**Kick-off memo: fire-support hexacopter**

Our fire-service partner wants a carbon-fibre hexacopter drone that finds fires and brings equipment to crews where no vehicle can go. We will build two a year.

**Load and flight**
- It lifts 6.5 kg on a line. The crew's shackle has an 8 mm pin, a 16 mm jaw and 16 mm ears.
- Take-off mass, loaded: 18 kg at most.
- It hovers for 35 minutes without a load.
- Full thrust is at least 1.8 times the loaded weight, for gusts near a fire.

**Size and ground**
- It travels assembled in a trailer 2.2 m wide, under a shelf at 750 mm.
- It lands on rough grass and needs 50 mm of clearance.
- On a bad landing one foot may take 150 N, straight up or sideways.

**Equipment**
- It flies on the packs we already own and charge: 158 x 68 x 68 mm, 21.6 V, 15 Ah, 1.43 kg. Crews change them without tools.
- It carries an autopilot, a computer, a forward depth camera, and two cellular modems with two 208 mm whip antennas each.
- The pilot's view must reach 25° up and 50° down.
- The satellite receiver contains a compass, which must stay 300 mm from the main battery leads.
- The electronics on top must be guarded from hands and branches, up to a 50 N push.
- It flies in dry, dusty air up to 40 °C.
- The rotors must be stoppable by radio and at the aircraft.

**Cost and shop**
Parts and materials should stay below €9,000 per aircraft. We are a small drone workshop. We have no autoclave and no budget for moulds, and one technician does the assembly.

The designer's answer:

**What 18 kg asks of six rotors**

Loaded weight is 18 x 9.81 = 177 N, so each rotor hovers at 29.4 N. The gust reserve asks 1.8 x 29.4 = 53 N of each.

Endurance sets the propeller. Two of our packs in series give 43.2 V x 15 Ah = 648 Wh. With a tenth kept back, 35 minutes allows 648 x 0.9 / 0.583 h = 1,000 W. Ideal hover power falls as propeller diameter grows. If a 24 inch propeller hovers on 1,000 W, a 22 inch one needs about 9% more and lands after 32 minutes. A 27 inch one would still fit the trailer, but it lengthens every arm and raises the 29.6 minutes expected below only to 33. I take 24 inch.

With motors at 675 mm radius, neighbouring discs clear each other by 65 mm and the span is 1,350 + 610 = 1,960 mm. That passes into the trailer whole, so the arms need no folding hinges, with their play and mass.

**Drive torque and current**

I estimate 0.74 N m at 3,300 rpm for a loaded hover, and 1.5 N m at 4,700 rpm for 59 N. The bought 150 KV outrunner is rated at 1.1 N m, which covers the loaded hover; full thrust is for gusts only. At the controller's 28.5 A phase limit it gives 28.5 x 0.0637 = 1.8 N m. It drives the propeller directly and comes balanced, with its own bearings.

Six controllers at their limit and 3 A of feeds draw 174 A. The packs allow 180 A and the main fuse is 175 A. The phase limit makes that a ceiling, but the fuse's rating at 40 °C has to be checked before release. If it falls short, the limit can drop: full thrust needs 1.5 / 0.0637 = 23.5 A.

**Arms that ring in the right place**

Strength hardly matters in the arms. A 150 N foot load at 556 mm radius puts 150 x 352 = 52.8 N m on the tube at the clamp face, which is 26 MPa in a 44 x 1.5 mm tube.

Vibration decides the size. The rotors hover at 44 to 55 turns a second, and their blades pass at 88 to 110. I estimate that this tube, at 100 GPa, rings at 69 Hz on its clamps, between the two bands. A 36 mm tube of the same wall has 0.54 of the stiffness and would ring near 50 Hz, among the turns. Bonded inner sleeves back the wall where the clamps squeeze it.

**Two decks instead of one plate or a shell**

A moulded shell would be light, but two aircraft a year cannot pay for its mould. A single 3 mm plate with the arms clamped on top would see 150 x 393 = 59 N m across an 80 mm wide lobe, which is about 490 MPa. Two 3 mm decks with their mid-planes 79 mm apart turn the same moment into 746 N of push and pull, about 3 MPa on the gross section. The price is a set of root clamps deep enough to span the gap.

Each arm sits in two split clamps 72 mm apart. Two 2 mm carbon webs, tenoned and bonded between the lower clamp halves, make a stiff saddle below the arm, and two more make another above it. Nothing else joins the decks, so the 1 mm pinch gap stays free to draw in on the tube.

A sideways foot load twists the arm with 150 x 204 mm = 31 N m. Two clamps at 3 kN each, with friction of 0.15, hold about 40 N m, and an M4 locating screw backs them up.

**Legs through the arms, braces between them**

A leg clamped under an arm would rely on friction or plastic for side loads. I run each 14 mm carbon leg up through both tube walls instead. At 150 N sideways the leg sees 150 x 182 x 7 / 1,167 = 164 MPa and the more loaded wall about 38 MPa in bearing. The printed collar keeps the leg in place and takes its upward push. Four legs give a stance of 556 by 963 mm.

Three 8 mm carbon rods tie the arms in pairs, so a sideways knock is shared once the bolt clearances are taken up. The most a rod can see is 150 / sin 60° = 173 N. It would buckle near 850 N, taking 100 GPa. Three rods give every arm a partner. The speed controllers stand inboard in these braced gaps, fins outward, and the other gaps hold the battery sockets and the depth camera.

**Packs, load and cameras**

The packs hang on a tray 75 mm below the lower deck. They slide in from behind to a stop and are held by hook-and-loop straps. The load eye sits under the tray, on the two middle standoffs, so its pull goes straight to the lower deck. The load lies beside the aircraft until lift-off, which lets the legs stay short.

The pilot camera tilts on a micro servo. About 30 g at no more than 10 mm off the axis needs 0.003 N m, against 0.08 rated. A leaning mast carries the satellite antenna about 400 mm above the highest battery lead.

**How each family is made at two a year**

- Decks, webs, trays, cages and motor plates are routed from carbon-epoxy sheet. Inside corners are rounded and tab roots relieved for the cutter.
- Arms, sleeves, legs, mast and brace rods are sawn from stock tube and rod.
- Clamps and the load eye are milled from 6061 flat bar; propeller caps, rod ends and posts are turned. All are anodised.
- Controller carriers are laser-cut and bent from 5052.
- Collars, feet, mounts and camera brackets are sintered PA12, since they have sockets, forks and sloping faces and need no tool.
- The distribution board is an FR4 circuit board to our own layout.
- Motors, propellers, controllers, packs, other electronics and fasteners are bought.

**Wiring and stopping**

The battery leads go to a distribution board between the decks, with six keyed outlets. Three phase leads run inside each arm, past the leg where there is one. The radio's stop channel and the arming switch each cut all six controller signals in a processor separate from the flight processor. I leave out a main contactor, because it could open in flight. Pulling either battery plug isolates the aircraft.

**Assembly and service**

The lower deck is built first: board, sockets, lower saddles, arms, then the upper saddles, drawn down by screws from below. The controllers slide in next. The upper deck then goes on with 24 screws of its own, so it lifts off again with the arms still clamped. The autopilot and computer are plugged in, with their leads through the end guards, before four screws close the roof over them. Two screws free a pair of controllers, and slack in their supply leads lets the carrier slide out. Collars, legs, braces, motors, tray and mast follow. Propellers are fitted only after the direction and stop tests.

**Check against the brief**

Five changes called for here, the mass cut, the second stop switch, stiffer arms or root clamps, a guard for the pilot camera and the dust protection, aren't yet in the model that follows, and all hold up its release.

- Trailer: met, 1,960 mm span in 2,200 and 646 mm height under 750.
- Ground clearance: met, 58 mm under the load eye, where 50 is asked.
- Shackle: met, its 8 mm pin fits the 10 mm bore, its 16 mm jaw the 12 mm eye, and its 8 mm ear radius the 16 mm between pin and tray.
- Payload and 18 kg: likely missed, to be weighed. The budget is 11.5 kg empty plus 6.5 kg. My estimate with the full harness is nearer 12.8 kg, which would leave 5.2 kg of payload. At least 1.3 kg must come out, plus whatever the other changes add, first from the 48 aluminium clamp halves and the harness; a mass list must show that it's enough, and the tap test below that lighter clamps keep the arm mode clear of the rotors' turns. If not, would the buyer take less payload and a shorter hover?
- 35 minutes: likely missed, to be tested. It holds at 1,000 W; at 12.8 kg I expect just under 30 with the reserve. At 11.5 kg that becomes 29.6 x (12.8 / 11.5)^1.5 = 35, so this needs the same cut, with nothing to spare.
- Thrust: to be tested, estimated at 6 x 59 / 177 = 2.0.
- Foot load: to be tested; the sums above leave room.
- Packs: met, 75 - 1 - 68 = 6 mm stays free above them for straps and screw heads, and they need no tools to change.
- Equipment: met, every item on the list has its place, with four whips.
- Pilot's view: met, 30° up and 60° down against 25° and 50°.
- Compass distance: met, about 400 mm where 300 is needed.
- Guarding the electronics: missed at the pilot camera, elsewhere to be tested. Two separate cages would cover the modems and regulators but leave the autopilot and computer between them open above and at both ends. So one windowed carbon roof bridges both cages, 30 mm above the computer, and a guard closes each end; the openings pass a finger, not a hand. A 50 N push midway between the inner walls bends the roof with 50 x 107 / 4 = 1,340 N mm, about 134 MPa if only 15 mm of its 2 mm webs carry it. The push is to be tested on roof, walls and guards, above all crosswise, and so is the computer's cooling under the roof. The pilot camera and its servo stand bare ahead of the front guard, and need a hoop outside the camera's view.
- Dust and 40 °C: controller cooling to be tested. Dust isn't settled: it enters the open motors and the computer's fan, so bearing seals and a fan filter must be specified. Nothing is sealed against rain.
- Stopping by radio: to be tested before propellers are fitted.
- Stopping at the aircraft: missed while the rotors turn. The arming switch and battery plugs lie inside the ring of rotors, so they are safe to reach only at rest. A second stop switch must cut all six signals at speed, from a tail boom that ends beyond the blade tips, passes under the rear brace and leaves packs and controllers free to slide out. It must be shielded from branches, and no single broken lead or contact may trip it in flight; the boom's length is to be worked out within the trailer's 2.2 m.
- Cost: not costed; a priced parts list must come first. Stock tube, flat sheet, printed nylon and the absence of moulds serve it.

The weak spot is vibration. In the whole frame I estimate the lowest arm mode at 56 Hz, close to the 55 turns of a loaded hover. That is too near: stiffer arm tubes or root clamps must move the mode clear. Propellers must stay balanced, and the first frame gets a tap test.

design.py (build123d, millimetres) builds the pieces and their assembly, and ends with product, the parts list, where each made piece names the folder of its shop programs. Its other words: bodies: what moves as one, the first standing still; joins: how the copies of a body hold; joints: a tree, each at 0 in the pose drawn; cables: drawn only; order: each copy with the way it comes from, and how far; show: about six seconds of the product at work; carries: the load of its use; yearly: how many are made in a year; spec: the ratings, loads, sizes and flows of such a product; drives: what moves each axis; tools: tool points with their payload; balances: it walks, flies, swims or balances. Part 1 of 3:

FILE: design.py
"""Braced carbon hexacopter. Arm 1 lies along +x, the nose at -y, the mast at +y."""
import math

from build123d import *


# ---------------------------------------------------------------- sizes
# Stock and screws
THICK, THIN = 3, 2  # carbon sheets
CLEAR = {2: 2.4, 3: 3.4, 4: 4.5}  # clearance holes
PITCH = {2: 0.4, 3: 0.5, 4: 0.7}
CORNER = 1.6  # inside corners of routed windows
SLOT, RELIEF, TAB = 2.2, 1.1, 14  # tab-and-slot joints
LEAD_IN = 0.5
INSERT_D, INSERT_L, INSERT_HOLE_L = 4, 4, 6  # heat-set inserts M3
BROACH_HOLE, BROACH_SHANK, BROACH_D, BROACH_H = 4.2, 4.24, 5.56, 1.5  # broaching nuts M3
CLINCH_HOLE, CLINCH_D, CLINCH_H, CLINCH_SHANK_L = 4.2, 6.3, 1.5, 0.9  # self-clinching nuts M3
BROACH_GRIP, HEAD_ROOM = 10, 6.4  # what an M3 x 12 clamps on such a nut, sheet included; the recess for its head
POINT = math.tan(math.radians(20))  # height of a drill's point, per mm of radius

# Arms. Their lay-up gives 100 GPa lengthwise: on its clamps an arm rings at 69 Hz, between the rotors' 44 to 55 turns and their 88 to 110 blades a second in a hover.
ARMS, MOTOR_R, ARM_Z = 6, 675, 204
TUBE_D, TUBE_WALL, TUBE_START, TUBE_END = 44, 1.5, 115, 710
SLEEVE_D, SLEEVE_WALL, ROOT_SLEEVE_L, TIP_SLEEVE_L = 40.8, 1, 92, 72
LEAD_X, LEAD_HOLE, LEAD_PITCH = -16.5, 13, 3.8  # the phase leads' way, from the motor's axis
LEAD_SLEEVE, LEAD_SLEEVE_L = (4.9, 0.5), 24  # width and wall

# Split clamps. Their M4 screws take 1.2 N m, 1.5 kN each, which leaves the thinnest crown under 170 MPa.
CLAMP_T, CLAMP_BORE, PINCH = 10, 44.1, 1
CLAMP_WALL, POCKET_DEPTH, POCKET_R = 2, 4, 2.1  # corner pockets in both faces
CLAMP_THREAD, CLAMP_DRILL = 11, 14
LOCATING_HOLE, CLAMP_RIB = 4.2, 8  # a screw through a lower half clocks the tube
ROOT_W, ROOT_H, ROOT_BOLT, ROOT_BORE, ROOT_AT = 76, 38, 32, 44.05, (127, 199)
TIP_W, TIP_H, TIP_LOWER_H, TIP_BOLT, TIP_AT, TIP_ROUND = 78, 28, 31, 34, 29, 4  # the lower half is deeper at its crown, for its locating screw

# Decks
LOBE_R, LOBE_HALF, NOTCH_R, DECK_ROUND = 204, 40, 159, 6
SHOULDER_Y, SHOULDER_X = 90, 165  # where the upper deck's side turns toward arms 1 and 4
NOSE_HALF, NOSE_BACK = 21.5, -165  # the pilot camera swings in this notch
SHELF_X, SHELF_Y = 190, 126  # for the radio
LOWER_Z, UPPER_Z = ARM_Z - ROOT_H, ARM_Z + ROOT_H  # the decks' inner faces
BELLY_Z, DECK_Z = LOWER_Z - THICK, UPPER_Z + THICK  # their outer faces
LOBE_WINDOWS = [[(165, 0), (188, -13), (188, 13)], [(160, 4), (185, 22), (143, 22)], [(160, -4), (143, -22), (185, -22)], [(154, 0), (136, 19), (136, -19)]]
RING_WINDOW = [(84, 0), (116, -21), (116, 21)]
POST_D, POST_L, POST_THREAD, POST_DRILL = 6, 76, 8, 11  # in the cages
WEB_Y, WEB_H, WEB_TENON, WEB_TENON_L, WEB_PLAY = 26.5, 36, 22, 3.5, 0.2  # shear webs between an arm's two lower, and its two upper, clamp halves
WEB_R, WEB_Z, WEB_L = sum(ROOT_AT) / 2, (ROOT_H + PINCH / 2) / 2, ROOT_AT[1] - ROOT_AT[0] - CLAMP_T - WEB_PLAY
WEB_WINDOWS = [[(-17, 13), (0, 3.5), (17, 13)], [(25, -10), (25, 10), (7, 0)]]
GROMMET_HOLE, GROMMET_BORE, GROMMET_D, GROMMET_LIP, GROMMET_BARB = 20, 15, 25, 2, 0.8

# Cages
CAGE_X, CAGE_W, CAGE_FRONT, CAGE_BACK, CAGE_H = 84.5, 69, -83, 83, POST_L
CAGE_WALL_X, CAGE_BACK_Y = 31, 78  # middles of the walls
CAGE_POSTS_Y = (-2, 53)
CAGE_TOP_TABS, CAGE_FOOT_TABS = (-33, 29), (-4, 60)
CAGE_RAKE_Y, CAGE_BROW = -20, 10
ROOF_FRONT, OUTER_TAB = -91.5, -66  # one roof bridges both cages; the outer walls have a further tab near the front
MIDDLE_FIRST, MIDDLE_PITCH, MIDDLE_WINDOW_H = -55, 33, 28  # the roof's triangles over the autopilot and computer
FRONT_GUARD_Y, FRONT_TABS = -88, (-104, -40, 40, 104)
FRONT_WINDOWS = [[(35, 11), (73, 11), (54, 33)], [(59.5, 33), (78.5, 11), (97.5, 33)], [(84, 11), (110, 11), (110, 33), (103, 33)], [(5, 29), (28, 10), (28, 29)],
                 [(35, 62), (54, 40), (73, 62)], [(59.5, 40), (97.5, 40), (78.5, 62)], [(84, 62), (103, 40), (110, 40), (110, 62)]]
FRONT_MIDDLE = [[(-23, 8), (23, 8), (0, 27)], [(-28, 34), (28, 34), (28, 54), (-28, 54)]]  # the second lets the autopilot's leads through
REAR_GUARD_Y, REAR_TABS, REAR_HALF, REAR_FOOT = 75, (-12, 12), 40, 23  # its lower corners are cut off to clear the rear grommet
REAR_WINDOWS = [[(17, 46), (35, 46), (35, 64), (17, 64)], [(6, 39), (24, 12), (34, 20), (34, 39)]]  # the depth camera's lead passes through the first
REAR_MIDDLE = [[(-19, 8), (19, 8), (0, 28)], [(-11, 46), (11, 46), (11, 64), (-11, 64)]]
ROOF_WINDOWS = [[(4, -2), (27, -22), (27, 18)], [(2.5, 7), (26, 28), (2.5, 47)], [(2.5, -11), (2.5, -53), (26, -32)], [(9, 53), (27, 38), (27, 65)],
                [(2.5, 60), (16, 74), (2.5, 74)], [(14, 62), (28, 70), (28, 74.5), (21, 74.5)], [(7, -62), (26, -45), (26, -76), (18, -82)]]
ROOF_NOSE_WINDOW = [(0, -64), (-7, -78), (0, -83), (7, -78)]
SIDE_FIRST, SIDE_STEP, SIDE_WINDOW_W, SIDE_SPINE, SIDE_WEB, SIDE_WINDOW_H = -46, 24.5, 38, 36.5, 7, 22
BACK_WINDOWS = [[(-23, 8), (23, 8), (0, 34)], [(-23, 68), (0, 42), (23, 68)], [(-25, 15), (-5, 38), (-25, 61)], [(25, 15), (25, 61), (5, 38)]]

# Motor, bought complete and balanced, from the top of its plate
PLATE_L, PLATE_ROUND, PLATE_BORE, LEAD_SLOT = 72, 5, 16, 5
MOTOR_Z = ARM_Z + TIP_H + THICK
MOTOR_D, MOTOR_H, MOTOR_PCD = 76, 32, 32
BASE_D, BASE_T, BASE_NECK = 44, 7, 26
STATOR_D, STATOR_Z, STATOR_H, STATOR_YOKE, SLOTS, COIL_OVER, AIR_GAP = 68, 12, 10, 40, 24, 3, 0.5
BELL_Z, BELL_UNDER, BELL_SEAM, BELL_TOP, BELL_HUB, BELL_HUB_Z, SEAM_W = 10, 26, 28.5, 30, 30, 23, 0.4
SPOKES, SPOKE_W, WINDOW_IN, WINDOW_OUT, WINDOW_ROUND = 6, 4, 17, 34, 2.6
SHAFT_D, SHAFT_HEAD, SHAFT_HEAD_H, SHAFT_PLAY = 8, 10, 6, 0.05

# Propeller
PROP_PCD, HUB_W, HUB_L, HUB_T, CAP_D, CAP_T, CAP_BORE = 20, 26, 60, 7, 33, 2.5, 6
PROP_TURN = (0, -4, -11, 2, 2, 0)
# radius, leading edge ahead, trailing edge behind, their heights, thickness
BLADE = [(24, 12.5, 12.5, 3.5, 3.5, 6), (34, 13, 13.5, 4, 3, 6.2), (46, 14, 19, 5.5, -1, 6), (60, 15, 28, 7, -6, 5.5), (76, 16, 35, 8, -9, 5.2), (95, 16.5, 38.5, 8, -9.5, 5),
         (120, 17, 39, 8, -7, 4.5), (150, 16.5, 36, 7.5, -3.5, 4), (180, 16, 32, 7, -1.5, 3.6), (210, 15, 28, 7, 0.5, 3.2), (240, 14, 23.5, 6.5, 1.5, 2.8), (266, 12.5, 19.5, 6.5, 2.5, 2.4),
         (284, 10.5, 17, 6.5, 3.5, 2), (295, 7, 15.5, 6, 3.7, 1.7), (301, 2.5, 14.5, 5.5, 3.8, 1.4), (304.5, -4, 13, 4.8, 3.9, 1)]
AEROFOIL = [(0.06, 0.6), (0.3, 1), (0.6, 0.8), (0.85, 0.42)]  # place on the chord, share of the thickness

# Collars, braces and legs
COLLAR_R, COLLAR_D, COLLAR_W = 556, 52, 28
EAR_X, EAR_Y, EAR_D, EAR_UP, EAR_DOWN, NUT_POCKET, NUT_POCKET_AF = 7, 30, 11, 14, 26, 5, 5.8
COLLAR_SCREW_L, WASHER_D, WASHER_T = 40, 7, 0.5
FORK_Y, FORK_Z, FORK_T, FORK_GAP = 42, -8, 4, 6.5  # both lugs are on the lower half
FORK_HALF = FORK_GAP / 2 + FORK_T
BRACE_D, BRACE_L = 8, 460
END_D, END_L, END_BORE, END_DEPTH, TONGUE_T, TONGUE_L, PIN_HOLE = 12, 28, 8.2, 17, 6, 9, 3.2
CROSS_AT, CROSS_AF, CROSS_FLAT_L = 20, 10.5, 8  # a cross screw sets each rod end's place and turn on the rod
LEG_ARMS = (1, 2, 4, 5)
LEG_D, LEG_WALL, LEG_BORE, LEG_SOCKET_D, LEG_SOCKET_L = 14, 1.5, 14.3, 21, 20
LEG_HOLE, LEG_TOP = 14.25, 23
PEG_D, PEG_TOP = 13.9, -16  # on an arm without a leg, a peg of the collar stands in that hole
PAD_D, PAD_T = 19, 3
FOOT_L, FOOT_W, FOOT_D, FOOT_H, FOOT_BORE, FOOT_FLOOR, FOOT_BOLT, FOOT_BOLT_Z = 32, 14, 20, 22, 14.1, 3, 11.5, 14
LEG_L = ARM_Z + LEG_TOP - PAD_T - FOOT_FLOOR

# Mast and antennas
LEAN = 17
MAST_Y, MAST_D, MAST_WALL, MAST_BORE, MAST_START, MAST_L = 102, 16, 1, 16.3, 8, 386
SOCKET_D, SOCKET_L, SOCKET_BASE, SOCKET_BOLTS = 23, 48, (44, 36, BROACH_GRIP - THICK), (34, 24)
SEAT_D, SEAT_T, SEAT_CUP, SEAT_DEPTH, SEAT_RISE = 40, 3, 21, 16, 6
PUCK_D, PUCK_H = 52, 15
WHIP_L, WHIP_D, WHIP_SLEEVE, WHIP_HEAD = 208, 6, (9, 62), (14, 24)
WHIP_Y, WHIP_Z, WHIPS = 9.5, 25, ((177.5, -11), (200.5, 21))  # x and splay of the two on one side
MOUNT_X, MOUNT_Y, MOUNT_WALL, MOUNT_ROOF, MOUNT_BOLT_X, MOUNT_BOLT_IN = (167, 209), (-12, 26), 8, 3, 186, 3.5
SMA_D, SMA_HOLE, SMA_PITCH, SMA_STUD, SMA_TAIL, SMA_NUT = 6.35, 6.5, 0.706, 11, 7, 2
DIPOLE_X, DIPOLE_L, DIPOLE_D, DIPOLE_BODY, TIE_W, TIE_T = 262, 165, 4, (14, 18, 8), 3.6, 1.2
TIE_HEAD, ARM_TIE_R = (6, 4), 252

# Speed controllers
ESC_GAPS, ESC_R, ESC_SIZE, ESC_RISE, ESC_FINS, ESC_FIN_H = (90, 210, 330), 146, (15, 58, 32), 17, 17, 6
ESC_BOLTS, ESC_PHASE_T, ESC_PHASE_PITCH, ESC_SIGNAL_T = ((24, 12), (-24, -12)), 20, 5, -3
CARRIER_W, CARRIER_TOP, CARRIER_T, CARRIER_BEND, CARRIER_ROUND, CARRIER_WINDOW, CARRIER_WINDOW_T = 62, 36, 2, 2, 3, (34, 16), 7.5
CARRIER_FOOT, CARRIER_HEEL, CARRIER_TOE_W, CARRIER_BOLT_X, CARRIER_BOLT_T = 20, 8, 44, -12, 14

# Distribution board and battery
PDB_AF, PDB_T, PDB_ROUND, PDB_BOLT_R, PDB_HOLE, STANDOFF_L = 110, 1.6, 8, 54, 3.2, 15
PDB_Z = LOWER_Z + STANDOFF_L
XT60, XT60_T, XT60_MOUTH, XT60_PITCH, XT60_NOSE, XT60_GRIP = (17, 15.6, 8.2), 11, 57, 7.2, 7, 14
XT60_PIN_R, XT60_PIN_HOLE, MAIN_HOLE = 41.6, 2.7, 5.5
MAIN_PAD_R, AUX_X, AUX_Y, SENSE_AT, BOARD_PLUG_H = 45, (-18, -6, 6, 18), -47, (-14, -28), 7
INLET_GAPS, INLET_R, INLET, INLET_FLANGE, INLET_BOLT, INLET_BELOW, INLET_PITCH = (30, 150), 138, (19, 38, 26), (19, 55, 4), 23.5, 8, 19
INLET_NOSE, INLET_GRIP = (15, 34, 12), 26
PLUG_GRIP = 0.02  # a plug is this much larger than its socket, a side
FUSE, FUSE_XY, FUSE_BOLT, FUSE_STUD = (18, 56, 20), (-174, 88), 22, 15  # MIDI fuse: studs 30 apart
PACK, PACK_X, TRAY_PAD = (68, 158, 68), 41, (60, 20, 1)  # 21700 cells, three wide, three high and two long
HANGER_L, HANGER_STUD, HANGER_MIDDLE_Y, HANGER_CORNERS = 75, 10, 25, (168, 156)
TRAY_W, TRAY_L, TRAY_Z = 182, 180, BELLY_Z - HANGER_L  # its upper face
PACK_Z = TRAY_Z + TRAY_PAD[2]
TRAY_WINDOWS = [[(16, -29), (66, -29), (41, -4)], [(16, 29), (41, 4), (66, 29)], [(12, -24), (35, 0), (12, 24)], [(70, -24), (70, 24), (47, 0)], [(14, 59), (68, 59), (41, 75)], [(14, -59), (41, -75), (68, -59)]]
STRAP_W, STRAP_T, STRAP_Y, STRAP_SLOT = 20, 1.5, 45, 3
STOP, STOP_BOLT, STOP_NOTCH = (64, 9, 16), 23, (24, 3.5)  # each pack slides in from behind until it meets this
STOP_Y = -(PACK[1] + STOP[1]) / 2
EYE_T, EYE_BASE, EYE_D, EYE_BORE, EYE_DROP, EYE_ROUND = 12, (62, 5), 22, 10, 16, 4  # for sling loads only, which lie beside the aircraft until it lifts off

# Avionics on the upper deck
PILOT, PILOT_Y, PILOT_MODULE, PILOT_MODULE_Y, PILOT_BOLTS = (44, 73, 14), -45.5, (31, 41, 14), 15, (34, 56)
PILOT_TRAY, DAMPERS, DAMPER_D, DAMPER_H, DAMPER_NECK, DAMPER_HEAD = (74, 78), (60, 62), 12, 10, 6, 8.5
PILOT_Z = DECK_Z + DAMPER_H + THIN
COMPUTER, COMPUTER_Y, COMPUTER_BOLTS = (90, 68, 1.6), 32, (82, 40)
SINK, SINK_Y, FAN_D, PORTS, PORTS_Y = (60, 42, 29), -11, 36, (68, 16, 15), 26
COMPUTER_Z = DECK_Z + STANDOFF_L
REGULATOR, REGULATOR_X, REGULATOR_Y, REGULATOR_HOLES = (24, 40, 12), (-99, -70, 70, 99), -60, ((8, -15), (-8, 15))
MODEM, MODEM_Y = (54, 42, 12), 26
RADIO, RADIO_AT, RADIO_BOLT, STUB, STUB_AT = (46, 72, 24), (165, 86), 26, (19, 74), (-14, 15)
RECEIVER, RECEIVER_X = (30, 18, 7), 165
SOCKET_H = 2  # keyed sockets stand this proud of their cases
SWITCH_AT, SWITCH_D = (-22, -140), 7
FRONT_GROMMET, REAR_GROMMET, SIDE_GROMMET_Y, BELLY_GROMMET = (0, -108), (38, 82), -24, (98, 0)

# Cameras
TILT_Y, TILT_H, TILT_RANGE = -186, 17, (-30, 60)
BEARING_683 = (3, 4.3, 7, 3)  # bore, inner ring, outside, width
CAMERA, LENS, CAMERA_BOLT = (26, 26, 22), (14, 10), 8
CRADLE_WALL, CRADLE_IN, CRADLE_LEFT, CRADLE_RIGHT, CRADLE_HUB = 2, 13.2, -18.2, 19.7, 14
SERVO, SERVO_X, SERVO_AXIS, SERVO_UP, SERVO_EARS, SERVO_EAR_T, SERVO_BOLTS = (22.8, 12.2, 22.7), 33, 6.1, 6.8, 32.3, 2.5, (-19.2, 8.6)
SERVO_BOSS, SPLINE_D, SPLINE_TEETH, SPLINE_DEPTH, SPLINE_H, SPLINE_GRIP = (11.6, 4), 4.8, 21, 0.25, 3.5, 3  # 21-tooth servo spline
HORN_HUB, HORN_H, HORN_ARM, HORN_W, HORN_T, HORN_PLAY = 7, 4, 10, 4, 1.5, 0.15
SPLINE_TOP = SERVO_UP + SERVO_BOSS[1] + SPLINE_H
HORN_TOP = SPLINE_TOP - SPLINE_GRIP + HORN_H
BRACKET_X, BRACKET_Y, BRACKET_T, BRACKET_BOLTS, CHEEK_T, CHEEK_X, SERVO_CHEEK_T = (-34, 40), (-10, 32), 8, ((-28, 34), (-4, 26)), 4, -19, 7.5
PIVOT_L, PIVOT_HOLE, TILT_SEAT, TILT_SHOULDER = 10, 3.3, 7.03, 5.8
STEREO, STEREO_Y, STEREO_H, STEREO_BOLT, STEREO_BASE = (90, 25, 25), -170, 24, 22.5, 50
STAND, STAND_WALL, STAND_BOLT_Y = (56, 20, 8), 4, 13

UP = (Align.CENTER, Align.CENTER, Align.MIN)
DOWN = (Align.CENTER, Align.CENTER, Align.MAX)
SIDES = (-1, 1)


# ---------------------------------------------------------------- patterns
def turned(point, angle):
    """A point turned about z."""
    c, s = math.cos(math.radians(angle)), math.sin(math.radians(angle))
    return (point[0] * c - point[1] * s, point[0] * s + point[1] * c, *point[2:])


def grid(pitches, x=0, y=0):
    return [(x + i * pitches[0] / 2, y + j * pitches[1] / 2) for i in SIDES for j in SIDES]


def cross(pcd):
    return [turned((pcd / 2, 0), 45 + 90 * k) for k in range(4)]


def mirrored(points):
    return [(-x, y) for x, y in reversed(points)]


ARM_ANGLES = [360 / ARMS * k for k in range(ARMS)]
ROOT_BOLTS = [turned((r, s * ROOT_BOLT), a) for a in ARM_ANGLES for r in ROOT_AT for s in SIDES]
CORNER_HANGERS = grid(HANGER_CORNERS)
MIDDLE_HANGERS = [(0, s * HANGER_MIDDLE_Y) for s in SIDES]
STOP_BOLTS = [(s * PACK_X + t * STOP_BOLT, STOP_Y) for s in SIDES for t in SIDES]
CAGE_POSTS = [(s * CAGE_X, y) for s in SIDES for y in CAGE_POSTS_Y]
GUARD_SLOTS = [*[Pos(s * CAGE_X, CAGE_BACK_Y) for s in SIDES], *[Pos(x, FRONT_GUARD_Y) for x in FRONT_TABS], *[Pos(x, REAR_GUARD_Y) for x in REAR_TABS],
               *[Pos(s * (CAGE_X + CAGE_WALL_X), OUTER_TAB) * Rot(0, 0, 90) for s in SIDES]]  # alike in deck and roof
PDB_BOLTS = [turned((PDB_BOLT_R, 0), a) for a in ARM_ANGLES]
MAIN_PADS = [turned((MAIN_PAD_R, 0), a) for a in INLET_GAPS]
XT60_PINS = [turned((XT60_PIN_R, s * XT60_T + t * XT60_PITCH / 2), a) for a in ESC_GAPS for s in SIDES for t in SIDES]
INLET_BOLTS = [turned((INLET_R, s * INLET_BOLT), a) for a in INLET_GAPS for s in SIDES]
FUSE_BOLTS = [(FUSE_XY[0], FUSE_XY[1] + s * FUSE_BOLT) for s in SIDES]
RADIO_BOLTS = [(RADIO_AT[0], RADIO_AT[1] + s * RADIO_BOLT) for s in SIDES]
STAND_BOLTS = [(s * STEREO_BOLT, STEREO_Y + STAND_BOLT_Y) for s in SIDES]
COMPUTER_POSTS = grid(COMPUTER_BOLTS, 0, COMPUTER_Y - 4)
REGULATOR_BOLTS = [(x + u, REGULATOR_Y + v) for x in REGULATOR_X for u, v in REGULATOR_HOLES]
MOUNT_BOLTS = [(MOUNT_BOLT_X, MOUNT_Y[0] + MOUNT_BOLT_IN), (MOUNT_BOLT_X, MOUNT_Y[1] - MOUNT_BOLT_IN)]
CAMERA_BOLTS = [(x, y) for x in BRACKET_BOLTS[0] for y in BRACKET_BOLTS[1]]
DECK_INSERTS = [(x, TILT_Y + y) for x, y in CAMERA_BOLTS]
AERIAL_BOLTS = [*grid(SOCKET_BOLTS, 0, MAST_Y), *MOUNT_BOLTS, *mirrored(MOUNT_BOLTS)]
GROMMETS = [FRONT_GROMMET, REAR_GROMMET, (-CAGE_X, SIDE_GROMMET_Y), (CAGE_X, SIDE_GROMMET_Y)]
CARRIER_BOLTS = [turned((ESC_R + CARRIER_BOLT_X, s * CARRIER_BOLT_T), a) for a in ESC_GAPS for s in SIDES]
CARRIER_HOLES = [(t, z + s * ESC_RISE) for s in SIDES for t, z in ESC_BOLTS]
EARS = grid((2 * EAR_X, 2 * EAR_Y))
TIP_BOLTS = grid((2 * TIP_AT, 2 * TIP_BOLT))
ROOT_LOCATORS, SADDLE_BOLTS = ([turned((r, 0), a) for a in ARM_ANGLES] for r in ROOT_AT)
ROOT_HOLES, LEG_HOLES = [(ROOT_AT[0], LOCATING_HOLE, -1)], [(COLLAR_R, LEG_HOLE, 0)]
TIP_HOLES = [*[(MOTOR_R + s * TIP_AT, LOCATING_HOLE, -1) for s in SIDES], (MOTOR_R + LEAD_X, LEAD_HOLE, 1)]
FORK_OUT, FORK_ALONG = turned((COLLAR_R, FORK_Y), -180 / ARMS)
BRACE_HOLES = [(BRACE_L / 2 + s * (FORK_ALONG + CROSS_AT), PIN_HOLE, 0) for s in SIDES]
MAST_AXIS = Rot(-LEAN, 0, 0)


def whip_pad(x, splay):
    return Pos(x, WHIP_Y, WHIP_Z) * MAST_AXIS * Rot(0, splay, 0)


# ---------------------------------------------------------------- sketches and features used throughout
def rounded(outlines, radius):
    """Polygons with round corners."""
    faces = []
    for points in outlines:
        area = sum(a[0] * b[1] - b[0] * a[1] for a, b in zip(points, points[1:] + points[:1]))
        with BuildSketch() as one:
            Polygon(*(points if area > 0 else points[::-1]), align=None)
            fillet(one.vertices(), radius)
        faces += one.faces()
    return Sketch(faces)


def half_section(points):
    """(radius, z) points, to be revolved about z."""
    with BuildSketch(Plane.XZ) as section:
        with BuildLine():
            Polyline(*points, close=True)
        make_face()
    return section.sketch


def tapped_section(size, thread, drill):
    """A blind tapped hole that runs down from z = 0."""
    core = (size - PITCH[size]) / 2
    return half_section([(0, 0), (size / 2, 0), (size / 2, -thread), (core, -thread), (core, -drill), (0, -drill - core * POINT)])


def tapped_hole(size, thread, drill):
    with BuildPart() as hole:
        revolve(tapped_section(size, thread, drill), Axis.Z)
    return hole.part


def holes(points, d):
    """Round holes in the open sketch."""
    with Locations(*points):
        Circle(d / 2, mode=Mode.SUBTRACT)


def slots(places):
    """Slots for tabs, in the open sketch."""
    with Locations(*places):
        SlotCenterToCenter(TAB, SLOT, mode=Mode.SUBTRACT)


def tabs(places, length, width=TAB):
    """Tabs that point along each place's y, with a relief for the cutter at each root."""
    with Locations(*places):
        Rectangle(width, length, align=(Align.CENTER, Align.MIN))
        with Locations(*[(s * (width / 2 + RELIEF), 0) for s in SIDES]):
            Circle(RELIEF, mode=Mode.SUBTRACT)


def blind_holes(points, d, depth, z=0):
    """Holes that run up from z, in the open part."""
    with Locations(*[(x, y, z) for x, y in points]):
        Cylinder(d / 2, depth, align=UP, mode=Mode.SUBTRACT)


def keyed_sockets(points, z, size=(7, 4.5)):
    """Keyed sockets with their plugs seated, on a case's top."""
    with Locations(*[(x, y, z) for x, y in points]):
        Box(*size, SOCKET_H, align=UP)
        with Locations((0, size[1] / 2, 0)):
            Box(size[0] / 3, 1.6, SOCKET_H, align=UP)


# ---------------------------------------------------------------- routed carbon plates
def lobe(angle, notch=True):
    """Corners of one lobe of a deck, anticlockwise."""
    corners = [(LOBE_R, -LOBE_HALF), (LOBE_R, LOBE_HALF)]
    return [turned(p, angle) for p in ([(NOTCH_R, -LOBE_HALF), *corners, (NOTCH_R, LOBE_HALF)] if notch else corners)]


def make_upper_deck():
    side_x = lobe(60)[1][0]
    right = [(NOSE_HALF, NOSE_BACK), (NOSE_HALF, lobe(300)[1][1]), *lobe(300, False), (side_x, -SHOULDER_Y), (SHOULDER_X, -LOBE_HALF), *lobe(0, False),
             (SHOULDER_X, LOBE_HALF), (side_x, SHOULDER_Y), *lobe(60)[1:]]
    windows = [[turned(p, a) for p in w] for a in ARM_ANGLES for w in (LOBE_WINDOWS if a % 180 else LOBE_WINDOWS[3:])]
    with BuildPart() as deck:
        with BuildSketch():
            add(rounded([right + mirrored(right)], DECK_ROUND))
            add(rounded(windows, 2 * CORNER), mode=Mode.SUBTRACT)
            holes(ROOT_BOLTS, CLEAR[4])
            holes(CAGE_POSTS + COMPUTER_POSTS + DECK_INSERTS, CLEAR[3])
            holes(REGULATOR_BOLTS + AERIAL_BOLTS, BROACH_HOLE)
            holes(grid(DAMPERS, 0, PILOT_Y), DAMPER_NECK)
            holes([SWITCH_AT], SWITCH_D + 0.2)
            holes(GROMMETS, GROMMET_HOLE)
            slots([Pos(s * CAGE_X + t * CAGE_WALL_X, y) * Rot(0, 0, 90) for s in SIDES for t in SIDES for y in CAGE_FOOT_TABS])
            slots(GUARD_SLOTS)
        extrude(amount=THICK)
    return deck.part


def make_lower_deck():
    shelf_root = turned(((SHELF_Y + LOBE_HALF / 2) / math.sin(math.radians(60)), -LOBE_HALF), 60)
    right = [*lobe(300)[1:], *lobe(0)[:3], (SHELF_X, LOBE_HALF + 2 * DECK_ROUND), (SHELF_X, SHELF_Y), shelf_root, *lobe(60)[1:]]
    windows = [[turned(p, a) for p in w] for a in ARM_ANGLES for w in LOBE_WINDOWS + [RING_WINDOW] * bool(a)]
    with BuildPart() as deck:
        with BuildSketch():
            add(rounded([right + mirrored(right)], DECK_ROUND))
            add(rounded(windows, 2 * CORNER), mode=Mode.SUBTRACT)
            holes(ROOT_BOLTS + ROOT_LOCATORS + SADDLE_BOLTS + CORNER_HANGERS + MIDDLE_HANGERS, CLEAR[4])
            holes(CARRIER_BOLTS + PDB_BOLTS + INLET_BOLTS + FUSE_BOLTS + RADIO_BOLTS + STAND_BOLTS, CLEAR[3])
            holes([BELLY_GROMMET], GROMMET_HOLE)
            with Locations(*[Rot(0, 0, a) * Pos(INLET_R, 0) for a in INLET_GAPS]):
                RectangleRounded(INLET[0] + 0.4, INLET[1] + 0.4, CORNER, mode=Mode.SUBTRACT)
        extrude(amount=THICK)
    return deck.part


def make_root_web():
    """Two of them, tenoned and bonded between two clamp halves, make a saddle. The saddles turn the arm's bending into push and pull in the decks, and leave the pinch gap free."""
    with BuildPart() as web:
        with BuildSketch():
            Rectangle(WEB_L, WEB_H)
            tabs([Rot(0, 0, a) * Pos(0, WEB_L / 2) for a in (90, 270)], WEB_TENON_L, WEB_TENON)
            chamfer([v for v in vertices() if abs(v.X) > WEB_L / 2 + RELIEF], 2 * LEAD_IN)
            add(rounded([[turned(p, a) for p in w] for w in WEB_WINDOWS for a in (0, 180)], CORNER), mode=Mode.SUBTRACT)
        extrude(amount=THIN)
    return web.part


def middle_window(k, column):
    """The k-th triangle from the front, in the roof between the cages."""
    x, y, reach = column * MIDDLE_PITCH, MIDDLE_FIRST + k * SIDE_STEP, SIDES[k % 2] * MIDDLE_WINDOW_H / 2
    return [(x - reach, y - SIDE_WINDOW_W / 2), (x + reach, y), (x - reach, y + SIDE_WINDOW_W / 2)]


def make_cage_roof():
    """It bridges both cages, and so covers the autopilot and computer between them."""
    over_cage = [*ROOF_WINDOWS, *map(mirrored, ROOF_WINDOWS), ROOF_NOSE_WINDOW]
    windows = [[(s * CAGE_X + x, y) for x, y in w] for s in SIDES for w in over_cage] + [middle_window(k, column) for k in range(5) for column in (-1, 0, 1)]
    with BuildPart() as roof:
        with BuildSketch():
            with Locations((0, (ROOF_FRONT + CAGE_BACK) / 2)):
                RectangleRounded(2 * CAGE_X + CAGE_W, CAGE_BACK - ROOF_FRONT, 2 * CORNER)
            add(rounded(windows, CORNER), mode=Mode.SUBTRACT)
            holes(CAGE_POSTS, CLEAR[3])
            slots([Pos(s * CAGE_X + t * CAGE_WALL_X, y) * Rot(0, 0, 90) for s in SIDES for t in SIDES for y in CAGE_TOP_TABS] + GUARD_SLOTS)
        extrude(amount=THIN)
    return roof.part


def side_window(k, row):
    """The k-th triangle from the front, above (1) or below (-1) the spine."""
    x, near, far = SIDE_FIRST + k * SIDE_STEP, SIDE_SPINE + row * SIDE_WEB / 2, SIDE_SPINE + row * (SIDE_WEB / 2 + SIDE_WINDOW_H)
    base, tip = (near, far) if k % 2 else (far, near)
    return [(x - SIDE_WINDOW_W / 2, base), (x + SIDE_WINDOW_W / 2, base), (x, tip)]


def cage_side(toe, more=()):
    """toe: where its foot begins; more: places of further tabs."""
    raked = int(toe > CAGE_FRONT)
    with BuildPart() as side:
        with BuildSketch():
            Polygon((toe, 0), (CAGE_BACK, 0), (CAGE_BACK, CAGE_H), (CAGE_FRONT, CAGE_H), *[(CAGE_FRONT, CAGE_H - CAGE_BROW)] * raked, align=None)
            add(rounded([side_window(k, 1) for k in range(5)] + [side_window(k, -1) for k in range(raked, 5)], CORNER), mode=Mode.SUBTRACT)
            tabs([Pos(y, CAGE_H) for y in (*CAGE_TOP_TABS, *more)], THIN)
            tabs([Pos(y, 0) * Rot(0, 0, 180) for y in (*CAGE_FOOT_TABS, *more)], THICK)
        extrude(amount=THIN)
    return side.part


def make_cage_side():
    """The inner wall; leads pass under its rake."""
    return cage_side(CAGE_RAKE_Y)


def make_cage_outer_side():
    return cage_side(CAGE_FRONT, (OUTER_TAB,))


def make_front_guard():
    """Across both cages and the gap between them."""
    with BuildPart() as guard:
        with BuildSketch():
            Rectangle(2 * (CAGE_X + CAGE_WALL_X) + THIN, CAGE_H, align=(Align.CENTER, Align.MIN))
            add(rounded([*FRONT_WINDOWS, *map(mirrored, FRONT_WINDOWS), *FRONT_MIDDLE], CORNER), mode=Mode.SUBTRACT)
            tabs([Pos(x, CAGE_H) for x in FRONT_TABS], THIN)
            tabs([Pos(x, 0) * Rot(0, 0, 180) for x in FRONT_TABS], THICK)
        extrude(amount=THIN)
    return guard.part


def make_rear_guard():
    """Between the cages; the satellite antenna's lead passes beside it."""
    right = [(REAR_FOOT, 0), (REAR_HALF, REAR_HALF - REAR_FOOT), (REAR_HALF, CAGE_H)]
    with BuildPart() as guard:
        with BuildSketch():
            Polygon(*right, *mirrored(right), align=None)
            add(rounded([*REAR_WINDOWS, *map(mirrored, REAR_WINDOWS), *REAR_MIDDLE], CORNER), mode=Mode.SUBTRACT)
            tabs([Pos(x, CAGE_H) for x in REAR_TABS], THIN)
            tabs([Pos(x, 0) * Rot(0, 0, 180) for x in REAR_TABS], THICK)
        extrude(amount=THIN)
    return guard.part


def make_cage_back():
    with BuildPart() as back:
        with BuildSketch():
            Rectangle(2 * CAGE_WALL_X - SLOT, CAGE_H, align=(Align.CENTER, Align.MIN))
            add(rounded(BACK_WINDOWS, CORNER), mode=Mode.SUBTRACT)
            tabs([Pos(0, CAGE_H)], THIN)
            tabs([Rot(0, 0, 180)], THICK)
        extrude(amount=THIN)
    return back.part


def make_autopilot_tray():
    with BuildPart() as tray:
        with BuildSketch():
            RectangleRounded(*PILOT_TRAY, DECK_ROUND)
            RectangleRounded(PILOT_BOLTS[0] - 10, PILOT_BOLTS[1] - 10, DECK_ROUND, mode=Mode.SUBTRACT)
            holes(grid(DAMPERS), DAMPER_NECK)
            holes(grid(PILOT_BOLTS), CLEAR[3])
        extrude(amount=THIN)
    return tray.part


def make_battery_tray():
    with BuildPart() as tray:
        with BuildSketch():
            RectangleRounded(TRAY_W, TRAY_L, DECK_ROUND)
            add(rounded([*TRAY_WINDOWS, *map(mirrored, TRAY_WINDOWS)], 2 * CORNER), mode=Mode.SUBTRACT)
            holes(CORNER_HANGERS + MIDDLE_HANGERS, CLEAR[4])
            with Locations(*[p for s in SIDES for p in grid((PACK[0] + STRAP_SLOT, 2 * STRAP_Y), s * PACK_X)]):
                SlotCenterToCenter(STRAP_W, STRAP_SLOT, rotation=90, mode=Mode.SUBTRACT)
            with Locations(*grid((2 * PACK_X, PACK[1] + STRAP_SLOT))):
                SlotCenterToCenter(STRAP_W, STRAP_SLOT, mode=Mode.SUBTRACT)
            holes(STOP_BOLTS, CLEAR[3])
        extrude(amount=THICK)
    return tray.part


def make_motor_plate():
    with BuildPart() as plate:
        with BuildSketch():
            RectangleRounded(PLATE_L, TIP_W, PLATE_ROUND)
            holes(TIP_BOLTS + cross(MOTOR_PCD), CLEAR[4])
            holes([(0, 0)], PLATE_BORE)
            with Locations((LEAD_X, 0)):
                SlotCenterToCenter(2 * LEAD_PITCH, LEAD_SLOT, rotation=90, mode=Mode.SUBTRACT)
        extrude(amount=THICK)
    return plate.part


# ---------------------------------------------------------------- sawn carbon tubes, along x from 0
def tube(d, wall, length, start=0, drilled=()):
    """drilled: holes as (radius on the aircraft, diameter, 1 on top, -1 underneath or 0 right through); start: the radius at which the tube begins."""
    with BuildPart() as piece:
        with BuildSketch(Plane.YZ):
            Circle(d / 2)
            if wall:
                Circle(d / 2 - wall, mode=Mode.SUBTRACT)
        extrude(amount=length)
        for r, size, side in drilled:
            blind_holes([(r - start, 0)], size, d, (side - 1) * d / 2)
    return piece.part


def make_arm_tube():
    return tube(TUBE_D, TUBE_WALL, TUBE_END - TUBE_START, TUBE_START, ROOT_HOLES + LEG_HOLES + TIP_HOLES)


def make_root_sleeve():
    return tube(SLEEVE_D, SLEEVE_WALL, ROOT_SLEEVE_L, TUBE_START, ROOT_HOLES)


def make_tip_sleeve():
    return tube(SLEEVE_D, SLEEVE_WALL, TIP_SLEEVE_L, TUBE_END - TIP_SLEEVE_L, TIP_HOLES)


def make_brace_rod():
    return tube(BRACE_D, 0, BRACE_L, 0, BRACE_HOLES)


def make_leg():
    return tube(LEG_D, LEG_WALL, LEG_L)


def make_mast():
    return tube(MAST_D, MAST_WALL, MAST_L)


# ---------------------------------------------------------------- milled aluminium
def clamp_outline(width, height, bore):
    """A clamp half seen along the arm, about the tube's axis."""
    with BuildSketch() as outline:
        with Locations((0, PINCH / 2)):
            Rectangle(width, height - PINCH / 2, align=(Align.CENTER, Align.MIN))
        Circle(bore / 2, mode=Mode.SUBTRACT)
    return outline.sketch


def clamp_pockets(height, bolt, webs=False):
    reach = WEB_Y - SLOT / 2 if webs else bolt - CLEAR[4] / 2
    with BuildSketch() as pockets:
        with Locations((0, CLAMP_WALL + PINCH / 2)):
            Rectangle(2 * (reach - CLAMP_WALL), height - 2 * CLAMP_WALL - PINCH / 2, align=(Align.CENTER, Align.MIN))
        Circle(CLAMP_BORE / 2 + CLAMP_WALL, mode=Mode.SUBTRACT)
        Rectangle(CLAMP_RIB, 2 * height, mode=Mode.SUBTRACT)
        offset(amount=-POCKET_R, kind=Kind.INTERSECTION)
        offset(amount=POCKET_R)
    return pockets.sketch


def web_mortises():
    with BuildSketch() as mortises:
        with Locations(*[(s * WEB_Y, WEB_Z) for s in SIDES]):
            SlotCenterToCenter(WEB_TENON, SLOT, rotation=90)
    return mortises.sketch


def clamp_half(width, height, bolt, bore, ends=0, upper=False, webs=False):
    """x along the arm, z away from the split; -x looks at the pair's other clamp. An upper half is tapped from the split and from the plate that lies on it."""
    inner, outer = Plane.YZ.offset(-CLAMP_T / 2), Plane.YZ.offset(CLAMP_T / 2)
    with BuildPart() as half:
        extrude(Plane.YZ * clamp_outline(width, height, bore), CLAMP_T / 2, both=True)
        chamfer(half.edges().filter_by(GeomType.CIRCLE), LEAD_IN)
        if ends:
            fillet([e for e in half.edges().filter_by(Axis.Z) if abs(e.center().Y) > bolt], ends)
        extrude(inner * clamp_pockets(height, bolt, webs), POCKET_DEPTH, dir=(1, 0, 0), mode=Mode.SUBTRACT)
        extrude(outer * clamp_pockets(height, bolt), POCKET_DEPTH, dir=(-1, 0, 0), mode=Mode.SUBTRACT)
        if webs:
            extrude(inner * web_mortises(), POCKET_DEPTH, dir=(1, 0, 0), mode=Mode.SUBTRACT)
        if upper:
            with Locations(*[at for s in SIDES for at in (Pos(0, s * bolt, height), Pos(0, s * bolt, PINCH / 2) * Rot(180, 0, 0))]):
                add(THREAD_M4, mode=Mode.SUBTRACT)
        else:
            blind_holes([(0, s * bolt) for s in SIDES], CLEAR[4], height)
            blind_holes([(0, 0)], 4, height)  # tapped M4 through the crown
    return half.part


THREAD_M4 = tapped_hole(4, CLAMP_THREAD, CLAMP_DRILL)


def make_root_clamp_upper():
    """Drawn down by screws from under the lower deck. The upper deck goes on afterwards, by screws of its own, and nothing else stands between the decks."""
    return clamp_half(ROOT_W, ROOT_H, ROOT_BOLT, ROOT_BORE, upper=True, webs=True)


def make_root_clamp_lower():
    return clamp_half(ROOT_W, ROOT_H, ROOT_BOLT, ROOT_BORE, webs=True)


def make_motor_clamp_upper():
    return clamp_half(TIP_W, TIP_H, TIP_BOLT, CLAMP_BORE, TIP_ROUND, upper=True)


def make_motor_clamp_lower():
    return clamp_half(TIP_W, TIP_LOWER_H, TIP_BOLT, CLAMP_BORE, TIP_ROUND)


def eye_outline():
    with BuildSketch() as outline:
        Rectangle(*EYE_BASE, align=(Align.CENTER, Align.MIN))
        Rectangle(EYE_D, EYE_DROP, align=(Align.CENTER, Align.MIN))
        with Locations((0, EYE_DROP)):
            Circle(EYE_D / 2)
        fillet([v for v in outline.vertices() if abs(v.Y - EYE_BASE[1]) < 0.01 and abs(v.X) < EYE_D], EYE_ROUND)
    return outline.sketch


def make_payload_eye():
    with BuildPart() as eye:
        extrude(Plane.YZ * eye_outline(), EYE_T / 2, both=True)
        with Locations(Pos(0, 0, EYE_DROP) * Rot(0, 90, 0)):
            Cylinder(EYE_BORE / 2, EYE_T, mode=Mode.SUBTRACT)
        chamfer(eye.edges().filter_by(GeomType.CIRCLE).filter_by(lambda e: abs(e.radius - EYE_BORE / 2) < 0.01), LEAD_IN)
        blind_holes(MIDDLE_HANGERS, CLEAR[4], EYE_BASE[1])
    return eye.part


# ---------------------------------------------------------------- bent aluminium
def carrier_windows():
    with BuildSketch() as windows:
        with Locations(*[(s * CARRIER_WINDOW_T, -s * ESC_RISE) for s in SIDES]):
            RectangleRounded(*CARRIER_WINDOW, CARRIER_ROUND)
    return windows.sketch


def make_controller_carrier():
    """The controllers lie on x = 0, and z = 0 is the arms' level. With the two screws of its foot out, it slides outward and opens the way to the board's plugs."""
    t, floor, half = CARRIER_T, -ROOT_H, CARRIER_W / 2
    with BuildPart() as carrier:
        with BuildSketch(Plane.XZ):
            Polygon((0, floor), (0, CARRIER_TOP), (-t, CARRIER_TOP), (-t, floor + t), (-CARRIER_FOOT, floor + t), (-CARRIER_FOOT, floor), align=None)
            fillet(vertices().sort_by_distance((-t, floor + t))[0], CARRIER_BEND)
            fillet(vertices().sort_by_distance((0, floor))[0], CARRIER_BEND + t)
        extrude(amount=half, both=True)
        fillet(carrier.edges().filter_by(Axis.X).group_by(Axis.Z)[-1], CARRIER_ROUND)
        with BuildSketch(Plane.XY.offset(floor)):  # the foot narrows between the root clamps
            Polygon((-CARRIER_HEEL, half), (-CARRIER_FOOT, half), (-CARRIER_FOOT, CARRIER_TOE_W / 2), align=None)
            mirror(about=Plane.XZ)
            with Locations(*[(CARRIER_BOLT_X, s * CARRIER_BOLT_T) for s in SIDES]):
                Circle(CLINCH_HOLE / 2)
        extrude(amount=t, dir=(0, 0, 1), mode=Mode.SUBTRACT)
        with BuildSketch(Plane.YZ):
            add(carrier_windows())
            with Locations(*CARRIER_HOLES):
                Circle(CLINCH_HOLE / 2)
        extrude(amount=-t, mode=Mode.SUBTRACT)
    return carrier.part


# ---------------------------------------------------------------- turned pieces
def make_propeller_cap():
    with BuildPart() as cap:
        Cylinder(CAP_D / 2, CAP_T, align=UP)
        chamfer(cap.edges().sort_by(Axis.Z)[-1], LEAD_IN)
        blind_holes([(0, 0)], CAP_BORE, CAP_T)
        blind_holes(cross(PROP_PCD), CLEAR[3], CAP_T)
    return cap.part


def make_post():
    thread = tapped_hole(3, POST_THREAD, POST_DRILL)
    with BuildPart() as post:
        Cylinder(POST_D / 2, POST_L, align=UP)
        chamfer(post.edges().filter_by(GeomType.CIRCLE), 0.3)
        with Locations(Pos(0, 0, POST_L), Rot(180, 0, 0)):
            add(thread, mode=Mode.SUBTRACT)
    return post.part


def make_rod_end():
    """The bolt's axis is x through the origin; the socket opens toward +z."""
    r, bore, floor = END_D / 2, END_BORE / 2, END_L - END_DEPTH
    with BuildPart() as end:
        with BuildSketch(Plane.XZ):
            with BuildLine():
                Polyline((r, 0), (r, END_L - LEAD_IN), (r - LEAD_IN, END_L), (bore + LEAD_IN, END_L), (bore, END_L - LEAD_IN), (bore, floor), (0, floor - bore * POINT), (0, -r))
                RadiusArc((0, -r), (r, 0), -r)
            make_face()
        revolve(axis=Axis.Z)
        with Locations(*[(s * (TONGUE_T / 2 + r), 0, TONGUE_L) for s in SIDES]):
            Box(END_D, 2 * END_D, 2 * END_D, align=DOWN, mode=Mode.SUBTRACT)
        Cylinder(PIN_HOLE / 2, END_D, rotation=(0, 90, 0), mode=Mode.SUBTRACT)
        with Locations(*[(0, s * (CROSS_AF / 2 + r), CROSS_AT) for s in SIDES]):  # seats for the cross screw and its nut
            Box(END_D, END_D, CROSS_FLAT_L, mode=Mode.SUBTRACT)
        with Locations((0, 0, CROSS_AT)):
            Cylinder(PIN_HOLE / 2, END_D, rotation=(90, 0, 0), mode=Mode.SUBTRACT)
    return end.part


# ---------------------------------------------------------------- printed nylon
def collar_half(way, ear_h):
    """x along the arm; way is 1 for the upper half and -1 for the lower."""
    with BuildPart() as half:
        Cylinder(COLLAR_D / 2, COLLAR_W, rotation=(0, 90, 0))
        Box(2 * COLLAR_D, 2 * COLLAR_D, COLLAR_D + PINCH / 2, align=DOWN if way > 0 else UP, mode=Mode.SUBTRACT)
        Box(2 * COLLAR_D, 2 * COLLAR_D, PINCH, mode=Mode.SUBTRACT)
        with BuildSketch(Plane.XY.offset(way * PINCH / 2)):
            Rectangle(2 * EAR_X + EAR_D - 2, 2 * EAR_Y)
            Rectangle(2 * EAR_X, 2 * EAR_Y + EAR_D / 2)
            with Locations(*EARS):
                Circle(EAR_D / 2)
        extrude(amount=way * (ear_h - PINCH / 2))
        Cylinder(CLAMP_BORE / 2, COLLAR_W, rotation=(0, 90, 0), mode=Mode.SUBTRACT)
        blind_holes(EARS, CLEAR[3], 2 * ear_h, -ear_h)
    return half.part


def fork_lug(way):
    """Above (1) or below (-1) the brace's tongue, with a lead-in toward it."""
    with BuildPart() as lug:
        with BuildSketch(Plane.XY.offset(FORK_Z + way * FORK_GAP / 2)):
            with Locations((0, FORK_Y)):
                Circle(END_D / 2)
                Rectangle(END_D, FORK_Y - EAR_Y - CLEAR[3] / 2, align=(Align.CENTER, Align.MAX))
            holes([(0, FORK_Y)], CLEAR[3])
        extrude(amount=way * FORK_T)
        chamfer(lug.faces().sort_by(Axis.Z)[0 if way > 0 else -1].outer_wire().edges().sort_by(Axis.Y)[1:], LEAD_IN)
    return lug.part


def forked_half():
    body, lugs = collar_half(-1, EAR_DOWN), [fork_lug(way) for way in SIDES]
    with BuildPart() as half:
        add(body)
        add(lugs)
        with BuildSketch(Plane.XY.offset(-EAR_DOWN)):
            with Locations(*EARS):
                RegularPolygon(NUT_POCKET_AF / 2, 6, major_radius=False)
        extrude(amount=NUT_POCKET, mode=Mode.SUBTRACT)
    return half.part


def make_collar_cap():
    body = collar_half(1, EAR_UP)
    with BuildPart() as cap:
        add(body)
        blind_holes([(0, 0)], LEG_BORE, LEG_TOP)
    return cap.part


def make_brace_collar():
    body = forked_half()
    with BuildPart() as collar:
        add(body)
        with Locations((0, 0, PEG_TOP)):
            Cylinder(PEG_D / 2, EAR_DOWN + PEG_TOP, align=DOWN)
        chamfer(collar.edges().filter_by(GeomType.CIRCLE).filter_by(lambda e: abs(e.radius - PEG_D / 2) < 0.01).sort_by(Axis.Z)[-1], 2 * LEAD_IN)
    return collar.part


def make_leg_collar():
    body, depth = forked_half(), EAR_DOWN + LEG_SOCKET_L
    with BuildPart() as collar:
        add(body)
        with Locations((0, 0, -EAR_DOWN)):
            Cylinder(LEG_SOCKET_D / 2, LEG_SOCKET_L, align=DOWN)
        blind_holes([(0, 0)], LEG_BORE, depth, -depth)
        chamfer(collar.edges().filter_by(GeomType.CIRCLE).group_by(Axis.Z)[0], LEAD_IN)
    return collar.part


def make_pack_stop():
    """The pack lies on its +y side; the long strap runs down the notch."""
    with BuildPart() as stop:
        with BuildSketch():
            RectangleRounded(*STOP[:2], 2)
            with Locations((0, STOP[1] / 2)):
                Rectangle(*STOP_NOTCH, align=(Align.CENTER, Align.MAX), mode=Mode.SUBTRACT)
        extrude(amount=STOP[2])
        chamfer(stop.edges().group_by(Axis.Z)[-1], LEAD_IN)
        blind_holes([(s * STOP_BOLT, 0) for s in SIDES], INSERT_D, INSERT_HOLE_L)
    return stop.part


def make_foot():
    with BuildPart() as foot:
        with BuildSketch():
            RectangleRounded(FOOT_L, FOOT_W, 1.5)
            Circle(FOOT_D / 2)
        extrude(amount=FOOT_H)
        blind_holes([(0, 0)], FOOT_BORE, FOOT_H, FOOT_FLOOR)
        chamfer(foot.edges().group_by(Axis.Z)[-1].filter_by(GeomType.CIRCLE).filter_by(lambda e: abs(e.radius - FOOT_BORE / 2) < 0.01), LEAD_IN)
        with Locations((0, 0, FOOT_FLOOR + PINCH)):
            Box(FOOT_L, PINCH, FOOT_H, align=UP, mode=Mode.SUBTRACT)
        with Locations(*[Pos(s * FOOT_BOLT, 0, FOOT_BOLT_Z) * Rot(90, 0, 0) for s in SIDES]):
            Cylinder(CLEAR[3] / 2, FOOT_W, mode=Mode.SUBTRACT)
    return foot.part


def make_mast_socket():
    with BuildPart() as socket:
        with BuildSketch():
            RectangleRounded(*SOCKET_BASE[:2], 5)
        extrude(amount=SOCKET_BASE[2])
        with Locations(MAST_AXIS):
            Cylinder(SOCKET_D / 2, SOCKET_L, align=UP)
        with Locations(MAST_AXIS * Pos(0, 0, MAST_START)):
            Cylinder(MAST_BORE / 2, SOCKET_L, align=UP, mode=Mode.SUBTRACT)
        chamfer(socket.edges().filter_by(GeomType.CIRCLE).sort_by(Axis.Z)[-2:], LEAD_IN)
        split(bisect_by=Plane.XY)
        blind_holes(grid(SOCKET_BOLTS), CLEAR[3], SOCKET_BASE[2])
    return socket.part


def make_antenna_seat():
    """The origin is the mast's end; the top is level."""
    with BuildPart() as seat:
        with Locations(MAST_AXIS * Pos(0, 0, -SEAT_DEPTH)):
            Cylinder(SEAT_CUP / 2, 2 * SEAT_DEPTH, align=UP)
            Cylinder(MAST_BORE / 2, SEAT_DEPTH, align=UP, mode=Mode.SUBTRACT)
        chamfer(seat.edges().filter_by(GeomType.CIRCLE).sort_by(Axis.Z)[:2], LEAD_IN)
        split(bisect_by=Plane.XY.offset(SEAT_RISE), keep=Keep.BOTTOM)
        with Locations((0, 0, SEAT_RISE)):
            Cylinder(SEAT_D / 2, SEAT_T, align=UP)
    return seat.part

def under_pads(drop, box):
    """What lies in a box and more than drop under both antenna pads."""
    with BuildPart() as body:
        with Locations((box[0], box[2], 0)):
            Box(box[1] - box[0], box[3] - box[2], 2 * WHIP_Z, align=Align.MIN)
        for pad in WHIPS:
            split(bisect_by=Plane(whip_pad(*pad)).offset(-drop), keep=Keep.BOTTOM)
    return body.part


def make_whip_mount_right():
    block = under_pads(0, (*MOUNT_X, *MOUNT_Y))
    tunnel = under_pads(MOUNT_ROOF, (*MOUNT_X, MOUNT_Y[0] + MOUNT_WALL, MOUNT_Y[1] - MOUNT_WALL))
    with BuildPart() as mount:
        add(block)
        fillet(mount.edges().filter_by(Axis.Z), 3)
        add(tunnel, mode=Mode.SUBTRACT)
        with Locations(*[whip_pad(*pad) for pad in WHIPS]):  # SMA bulkhead holes
            Cylinder(SMA_HOLE / 2, 3 * MOUNT_ROOF, mode=Mode.SUBTRACT)
        with BuildSketch(Plane.XY.offset(BROACH_GRIP - THICK)):  # the way for each screw and its key
            with Locations(*[(MOUNT_BOLT_X, y) for y in MOUNT_Y]):
                SlotCenterToCenter(2 * MOUNT_BOLT_IN, HEAD_ROOM, rotation=90)
        extrude(amount=2 * WHIP_Z, mode=Mode.SUBTRACT)
        blind_holes(MOUNT_BOLTS, CLEAR[3], BROACH_GRIP)
    return mount.part


def make_whip_mount_left():
    right = make_whip_mount_right()
    with BuildPart() as mount:
        add(right)
        mirror(about=Plane.YZ, mode=Mode.REPLACE)
    return mount.part


def make_camera_bracket():
    """The origin lies on the deck, under the tilt axis."""
    ears_x, middle = SERVO_X - SERVO_EAR_T, SERVO[0] / 2 - SERVO_AXIS
    with BuildPart() as bracket:
        with BuildSketch():
            with Locations((sum(BRACKET_X) / 2, sum(BRACKET_Y) / 2)):
                RectangleRounded(BRACKET_X[1] - BRACKET_X[0], BRACKET_Y[1] - BRACKET_Y[0], 4)
            with Locations((CHEEK_X, NOSE_BACK - TILT_Y + 2)):
                Rectangle(NOSE_HALF - CHEEK_X, 3 * TILT_H, align=(Align.MIN, Align.MAX), mode=Mode.SUBTRACT)
        extrude(amount=BRACKET_T)
        with BuildSketch(Plane.YZ.offset(CHEEK_X)):  # the bearing's cheek
            Rectangle(CRADLE_HUB, TILT_H, align=(Align.CENTER, Align.MIN))
            with Locations((0, TILT_H)):
                Circle(CRADLE_HUB / 2)
                Circle(TILT_SHOULDER / 2, mode=Mode.SUBTRACT)
        extrude(amount=-CHEEK_T)
        with Locations(Pos(0, 0, TILT_H) * Plane.YZ.offset(CHEEK_X - CHEEK_T).location):
            Cylinder(TILT_SEAT / 2, BEARING_683[3], align=UP, mode=Mode.SUBTRACT)
        with BuildSketch(Plane.YZ.offset(ears_x)):  # the servo's cheek
            with Locations((middle, 0)):
                Rectangle(SERVO_EARS + 4, TILT_H + SERVO[1] / 2, align=(Align.CENTER, Align.MIN))
            with Locations((middle, TILT_H)):
                Rectangle(SERVO[0] + 0.5, SERVO[1] + 0.5, mode=Mode.SUBTRACT)
            holes([(-x, TILT_H) for x in SERVO_BOLTS], 1.7)
        extrude(amount=-SERVO_CHEEK_T)
        blind_holes(CAMERA_BOLTS, INSERT_D, INSERT_HOLE_L)
    return bracket.part


def spline_section(play=0):
    with BuildSketch() as section:
        Polygon(*[turned((SPLINE_D / 2 + play - SPLINE_DEPTH * (k % 2), 0), 180 * k / SPLINE_TEETH) for k in range(2 * SPLINE_TEETH)], align=None)
    return section.sketch


def horn_outline(way, play=0):
    """The arm points that way along x."""
    with BuildSketch() as outline:
        Circle(HORN_HUB / 2 + play)
        with Locations((way * HORN_ARM / 2, 0)):
            SlotCenterToCenter(HORN_ARM, HORN_W + 2 * play)
    return outline.sketch


def make_camera_cradle():
    """x is the tilt axis; the camera looks toward -y."""
    back, floor = CAMERA[1] / 2, -CAMERA[2] / 2
    with BuildPart() as cradle:
        with BuildSketch(Plane.YZ.offset(CRADLE_LEFT)):
            with Locations((-CRADLE_HUB / 2, floor - CRADLE_WALL)):
                Rectangle(CRADLE_HUB / 2 + back + CRADLE_WALL, CRADLE_HUB / 2 - floor + CRADLE_WALL, align=Align.MIN)
            fillet(vertices(), CRADLE_WALL)
        extrude(amount=CRADLE_RIGHT - CRADLE_LEFT)
        with Locations((0, back, floor)):
            Box(2 * CRADLE_IN, *CAMERA[1:], align=(Align.CENTER, Align.MAX, Align.MIN), mode=Mode.SUBTRACT)
        with BuildSketch(Plane.XZ.offset(-back)):  # the camera's screws and lead
            with Locations(*[(s * CAMERA_BOLT, 0) for s in SIDES]):
                Circle(CLEAR[2] / 2)
            Circle(3)
        extrude(amount=-CRADLE_WALL, mode=Mode.SUBTRACT)
        extrude(Plane.YZ.offset(SERVO_X - HORN_TOP) * horn_outline(1, HORN_PLAY), HORN_H, dir=(1, 0, 0), mode=Mode.SUBTRACT)  # keys the servo's horn
        with Locations(Plane.YZ.offset(CRADLE_IN)):
            Cylinder(CLEAR[2] / 2, CRADLE_RIGHT, align=UP, mode=Mode.SUBTRACT)
            Cylinder(2.2, CRADLE_WALL, align=UP, mode=Mode.SUBTRACT)
        with Locations(Plane.YZ):
            Cylinder(PIVOT_HOLE / 2, -CRADLE_LEFT, align=DOWN, mode=Mode.SUBTRACT)
    return cradle.part


def make_stereo_bracket():
    """The origin lies on the deck, under the camera's back."""
    with BuildPart() as bracket:
        Box(*STAND, align=(Align.CENTER, Align.MIN, Align.MIN))
        Box(STAND[0], STAND_WALL, STEREO_H + 8, align=(Align.CENTER, Align.MIN, Align.MIN))
        fillet(bracket.edges().filter_by(Axis.Y).group_by(Axis.Z)[-1], 4)
        fillet([e for e in bracket.edges().filter_by(Axis.X) if abs(e.center().Y - STAND_WALL) + abs(e.center().Z - STAND[2]) < 0.01], 3)
        with BuildSketch(Plane.XZ):
            with Locations(*[(s * STEREO_BOLT, STEREO_H) for s in SIDES]):
                Circle(CLEAR[3] / 2)
            with Locations((0, STEREO_H)):
                SlotOverall(16, 9)
        extrude(amount=-STAND_WALL, mode=Mode.SUBTRACT)
        blind_holes([(s * STEREO_BOLT, STAND_BOLT_Y) for s in SIDES], INSERT_D, INSERT_HOLE_L)
    return bracket.part


# ---------------------------------------------------------------- circuit board
def make_distribution_board():
    with BuildPart() as board:
        with BuildSketch():
            RegularPolygon(PDB_AF / 2, 6, major_radius=False)
            fillet(vertices(), PDB_ROUND)
            holes(PDB_BOLTS, PDB_HOLE)
            holes(MAIN_PADS, MAIN_HOLE)
            holes(XT60_PINS, XT60_PIN_HOLE)
        extrude(amount=PDB_T)
    return board.part
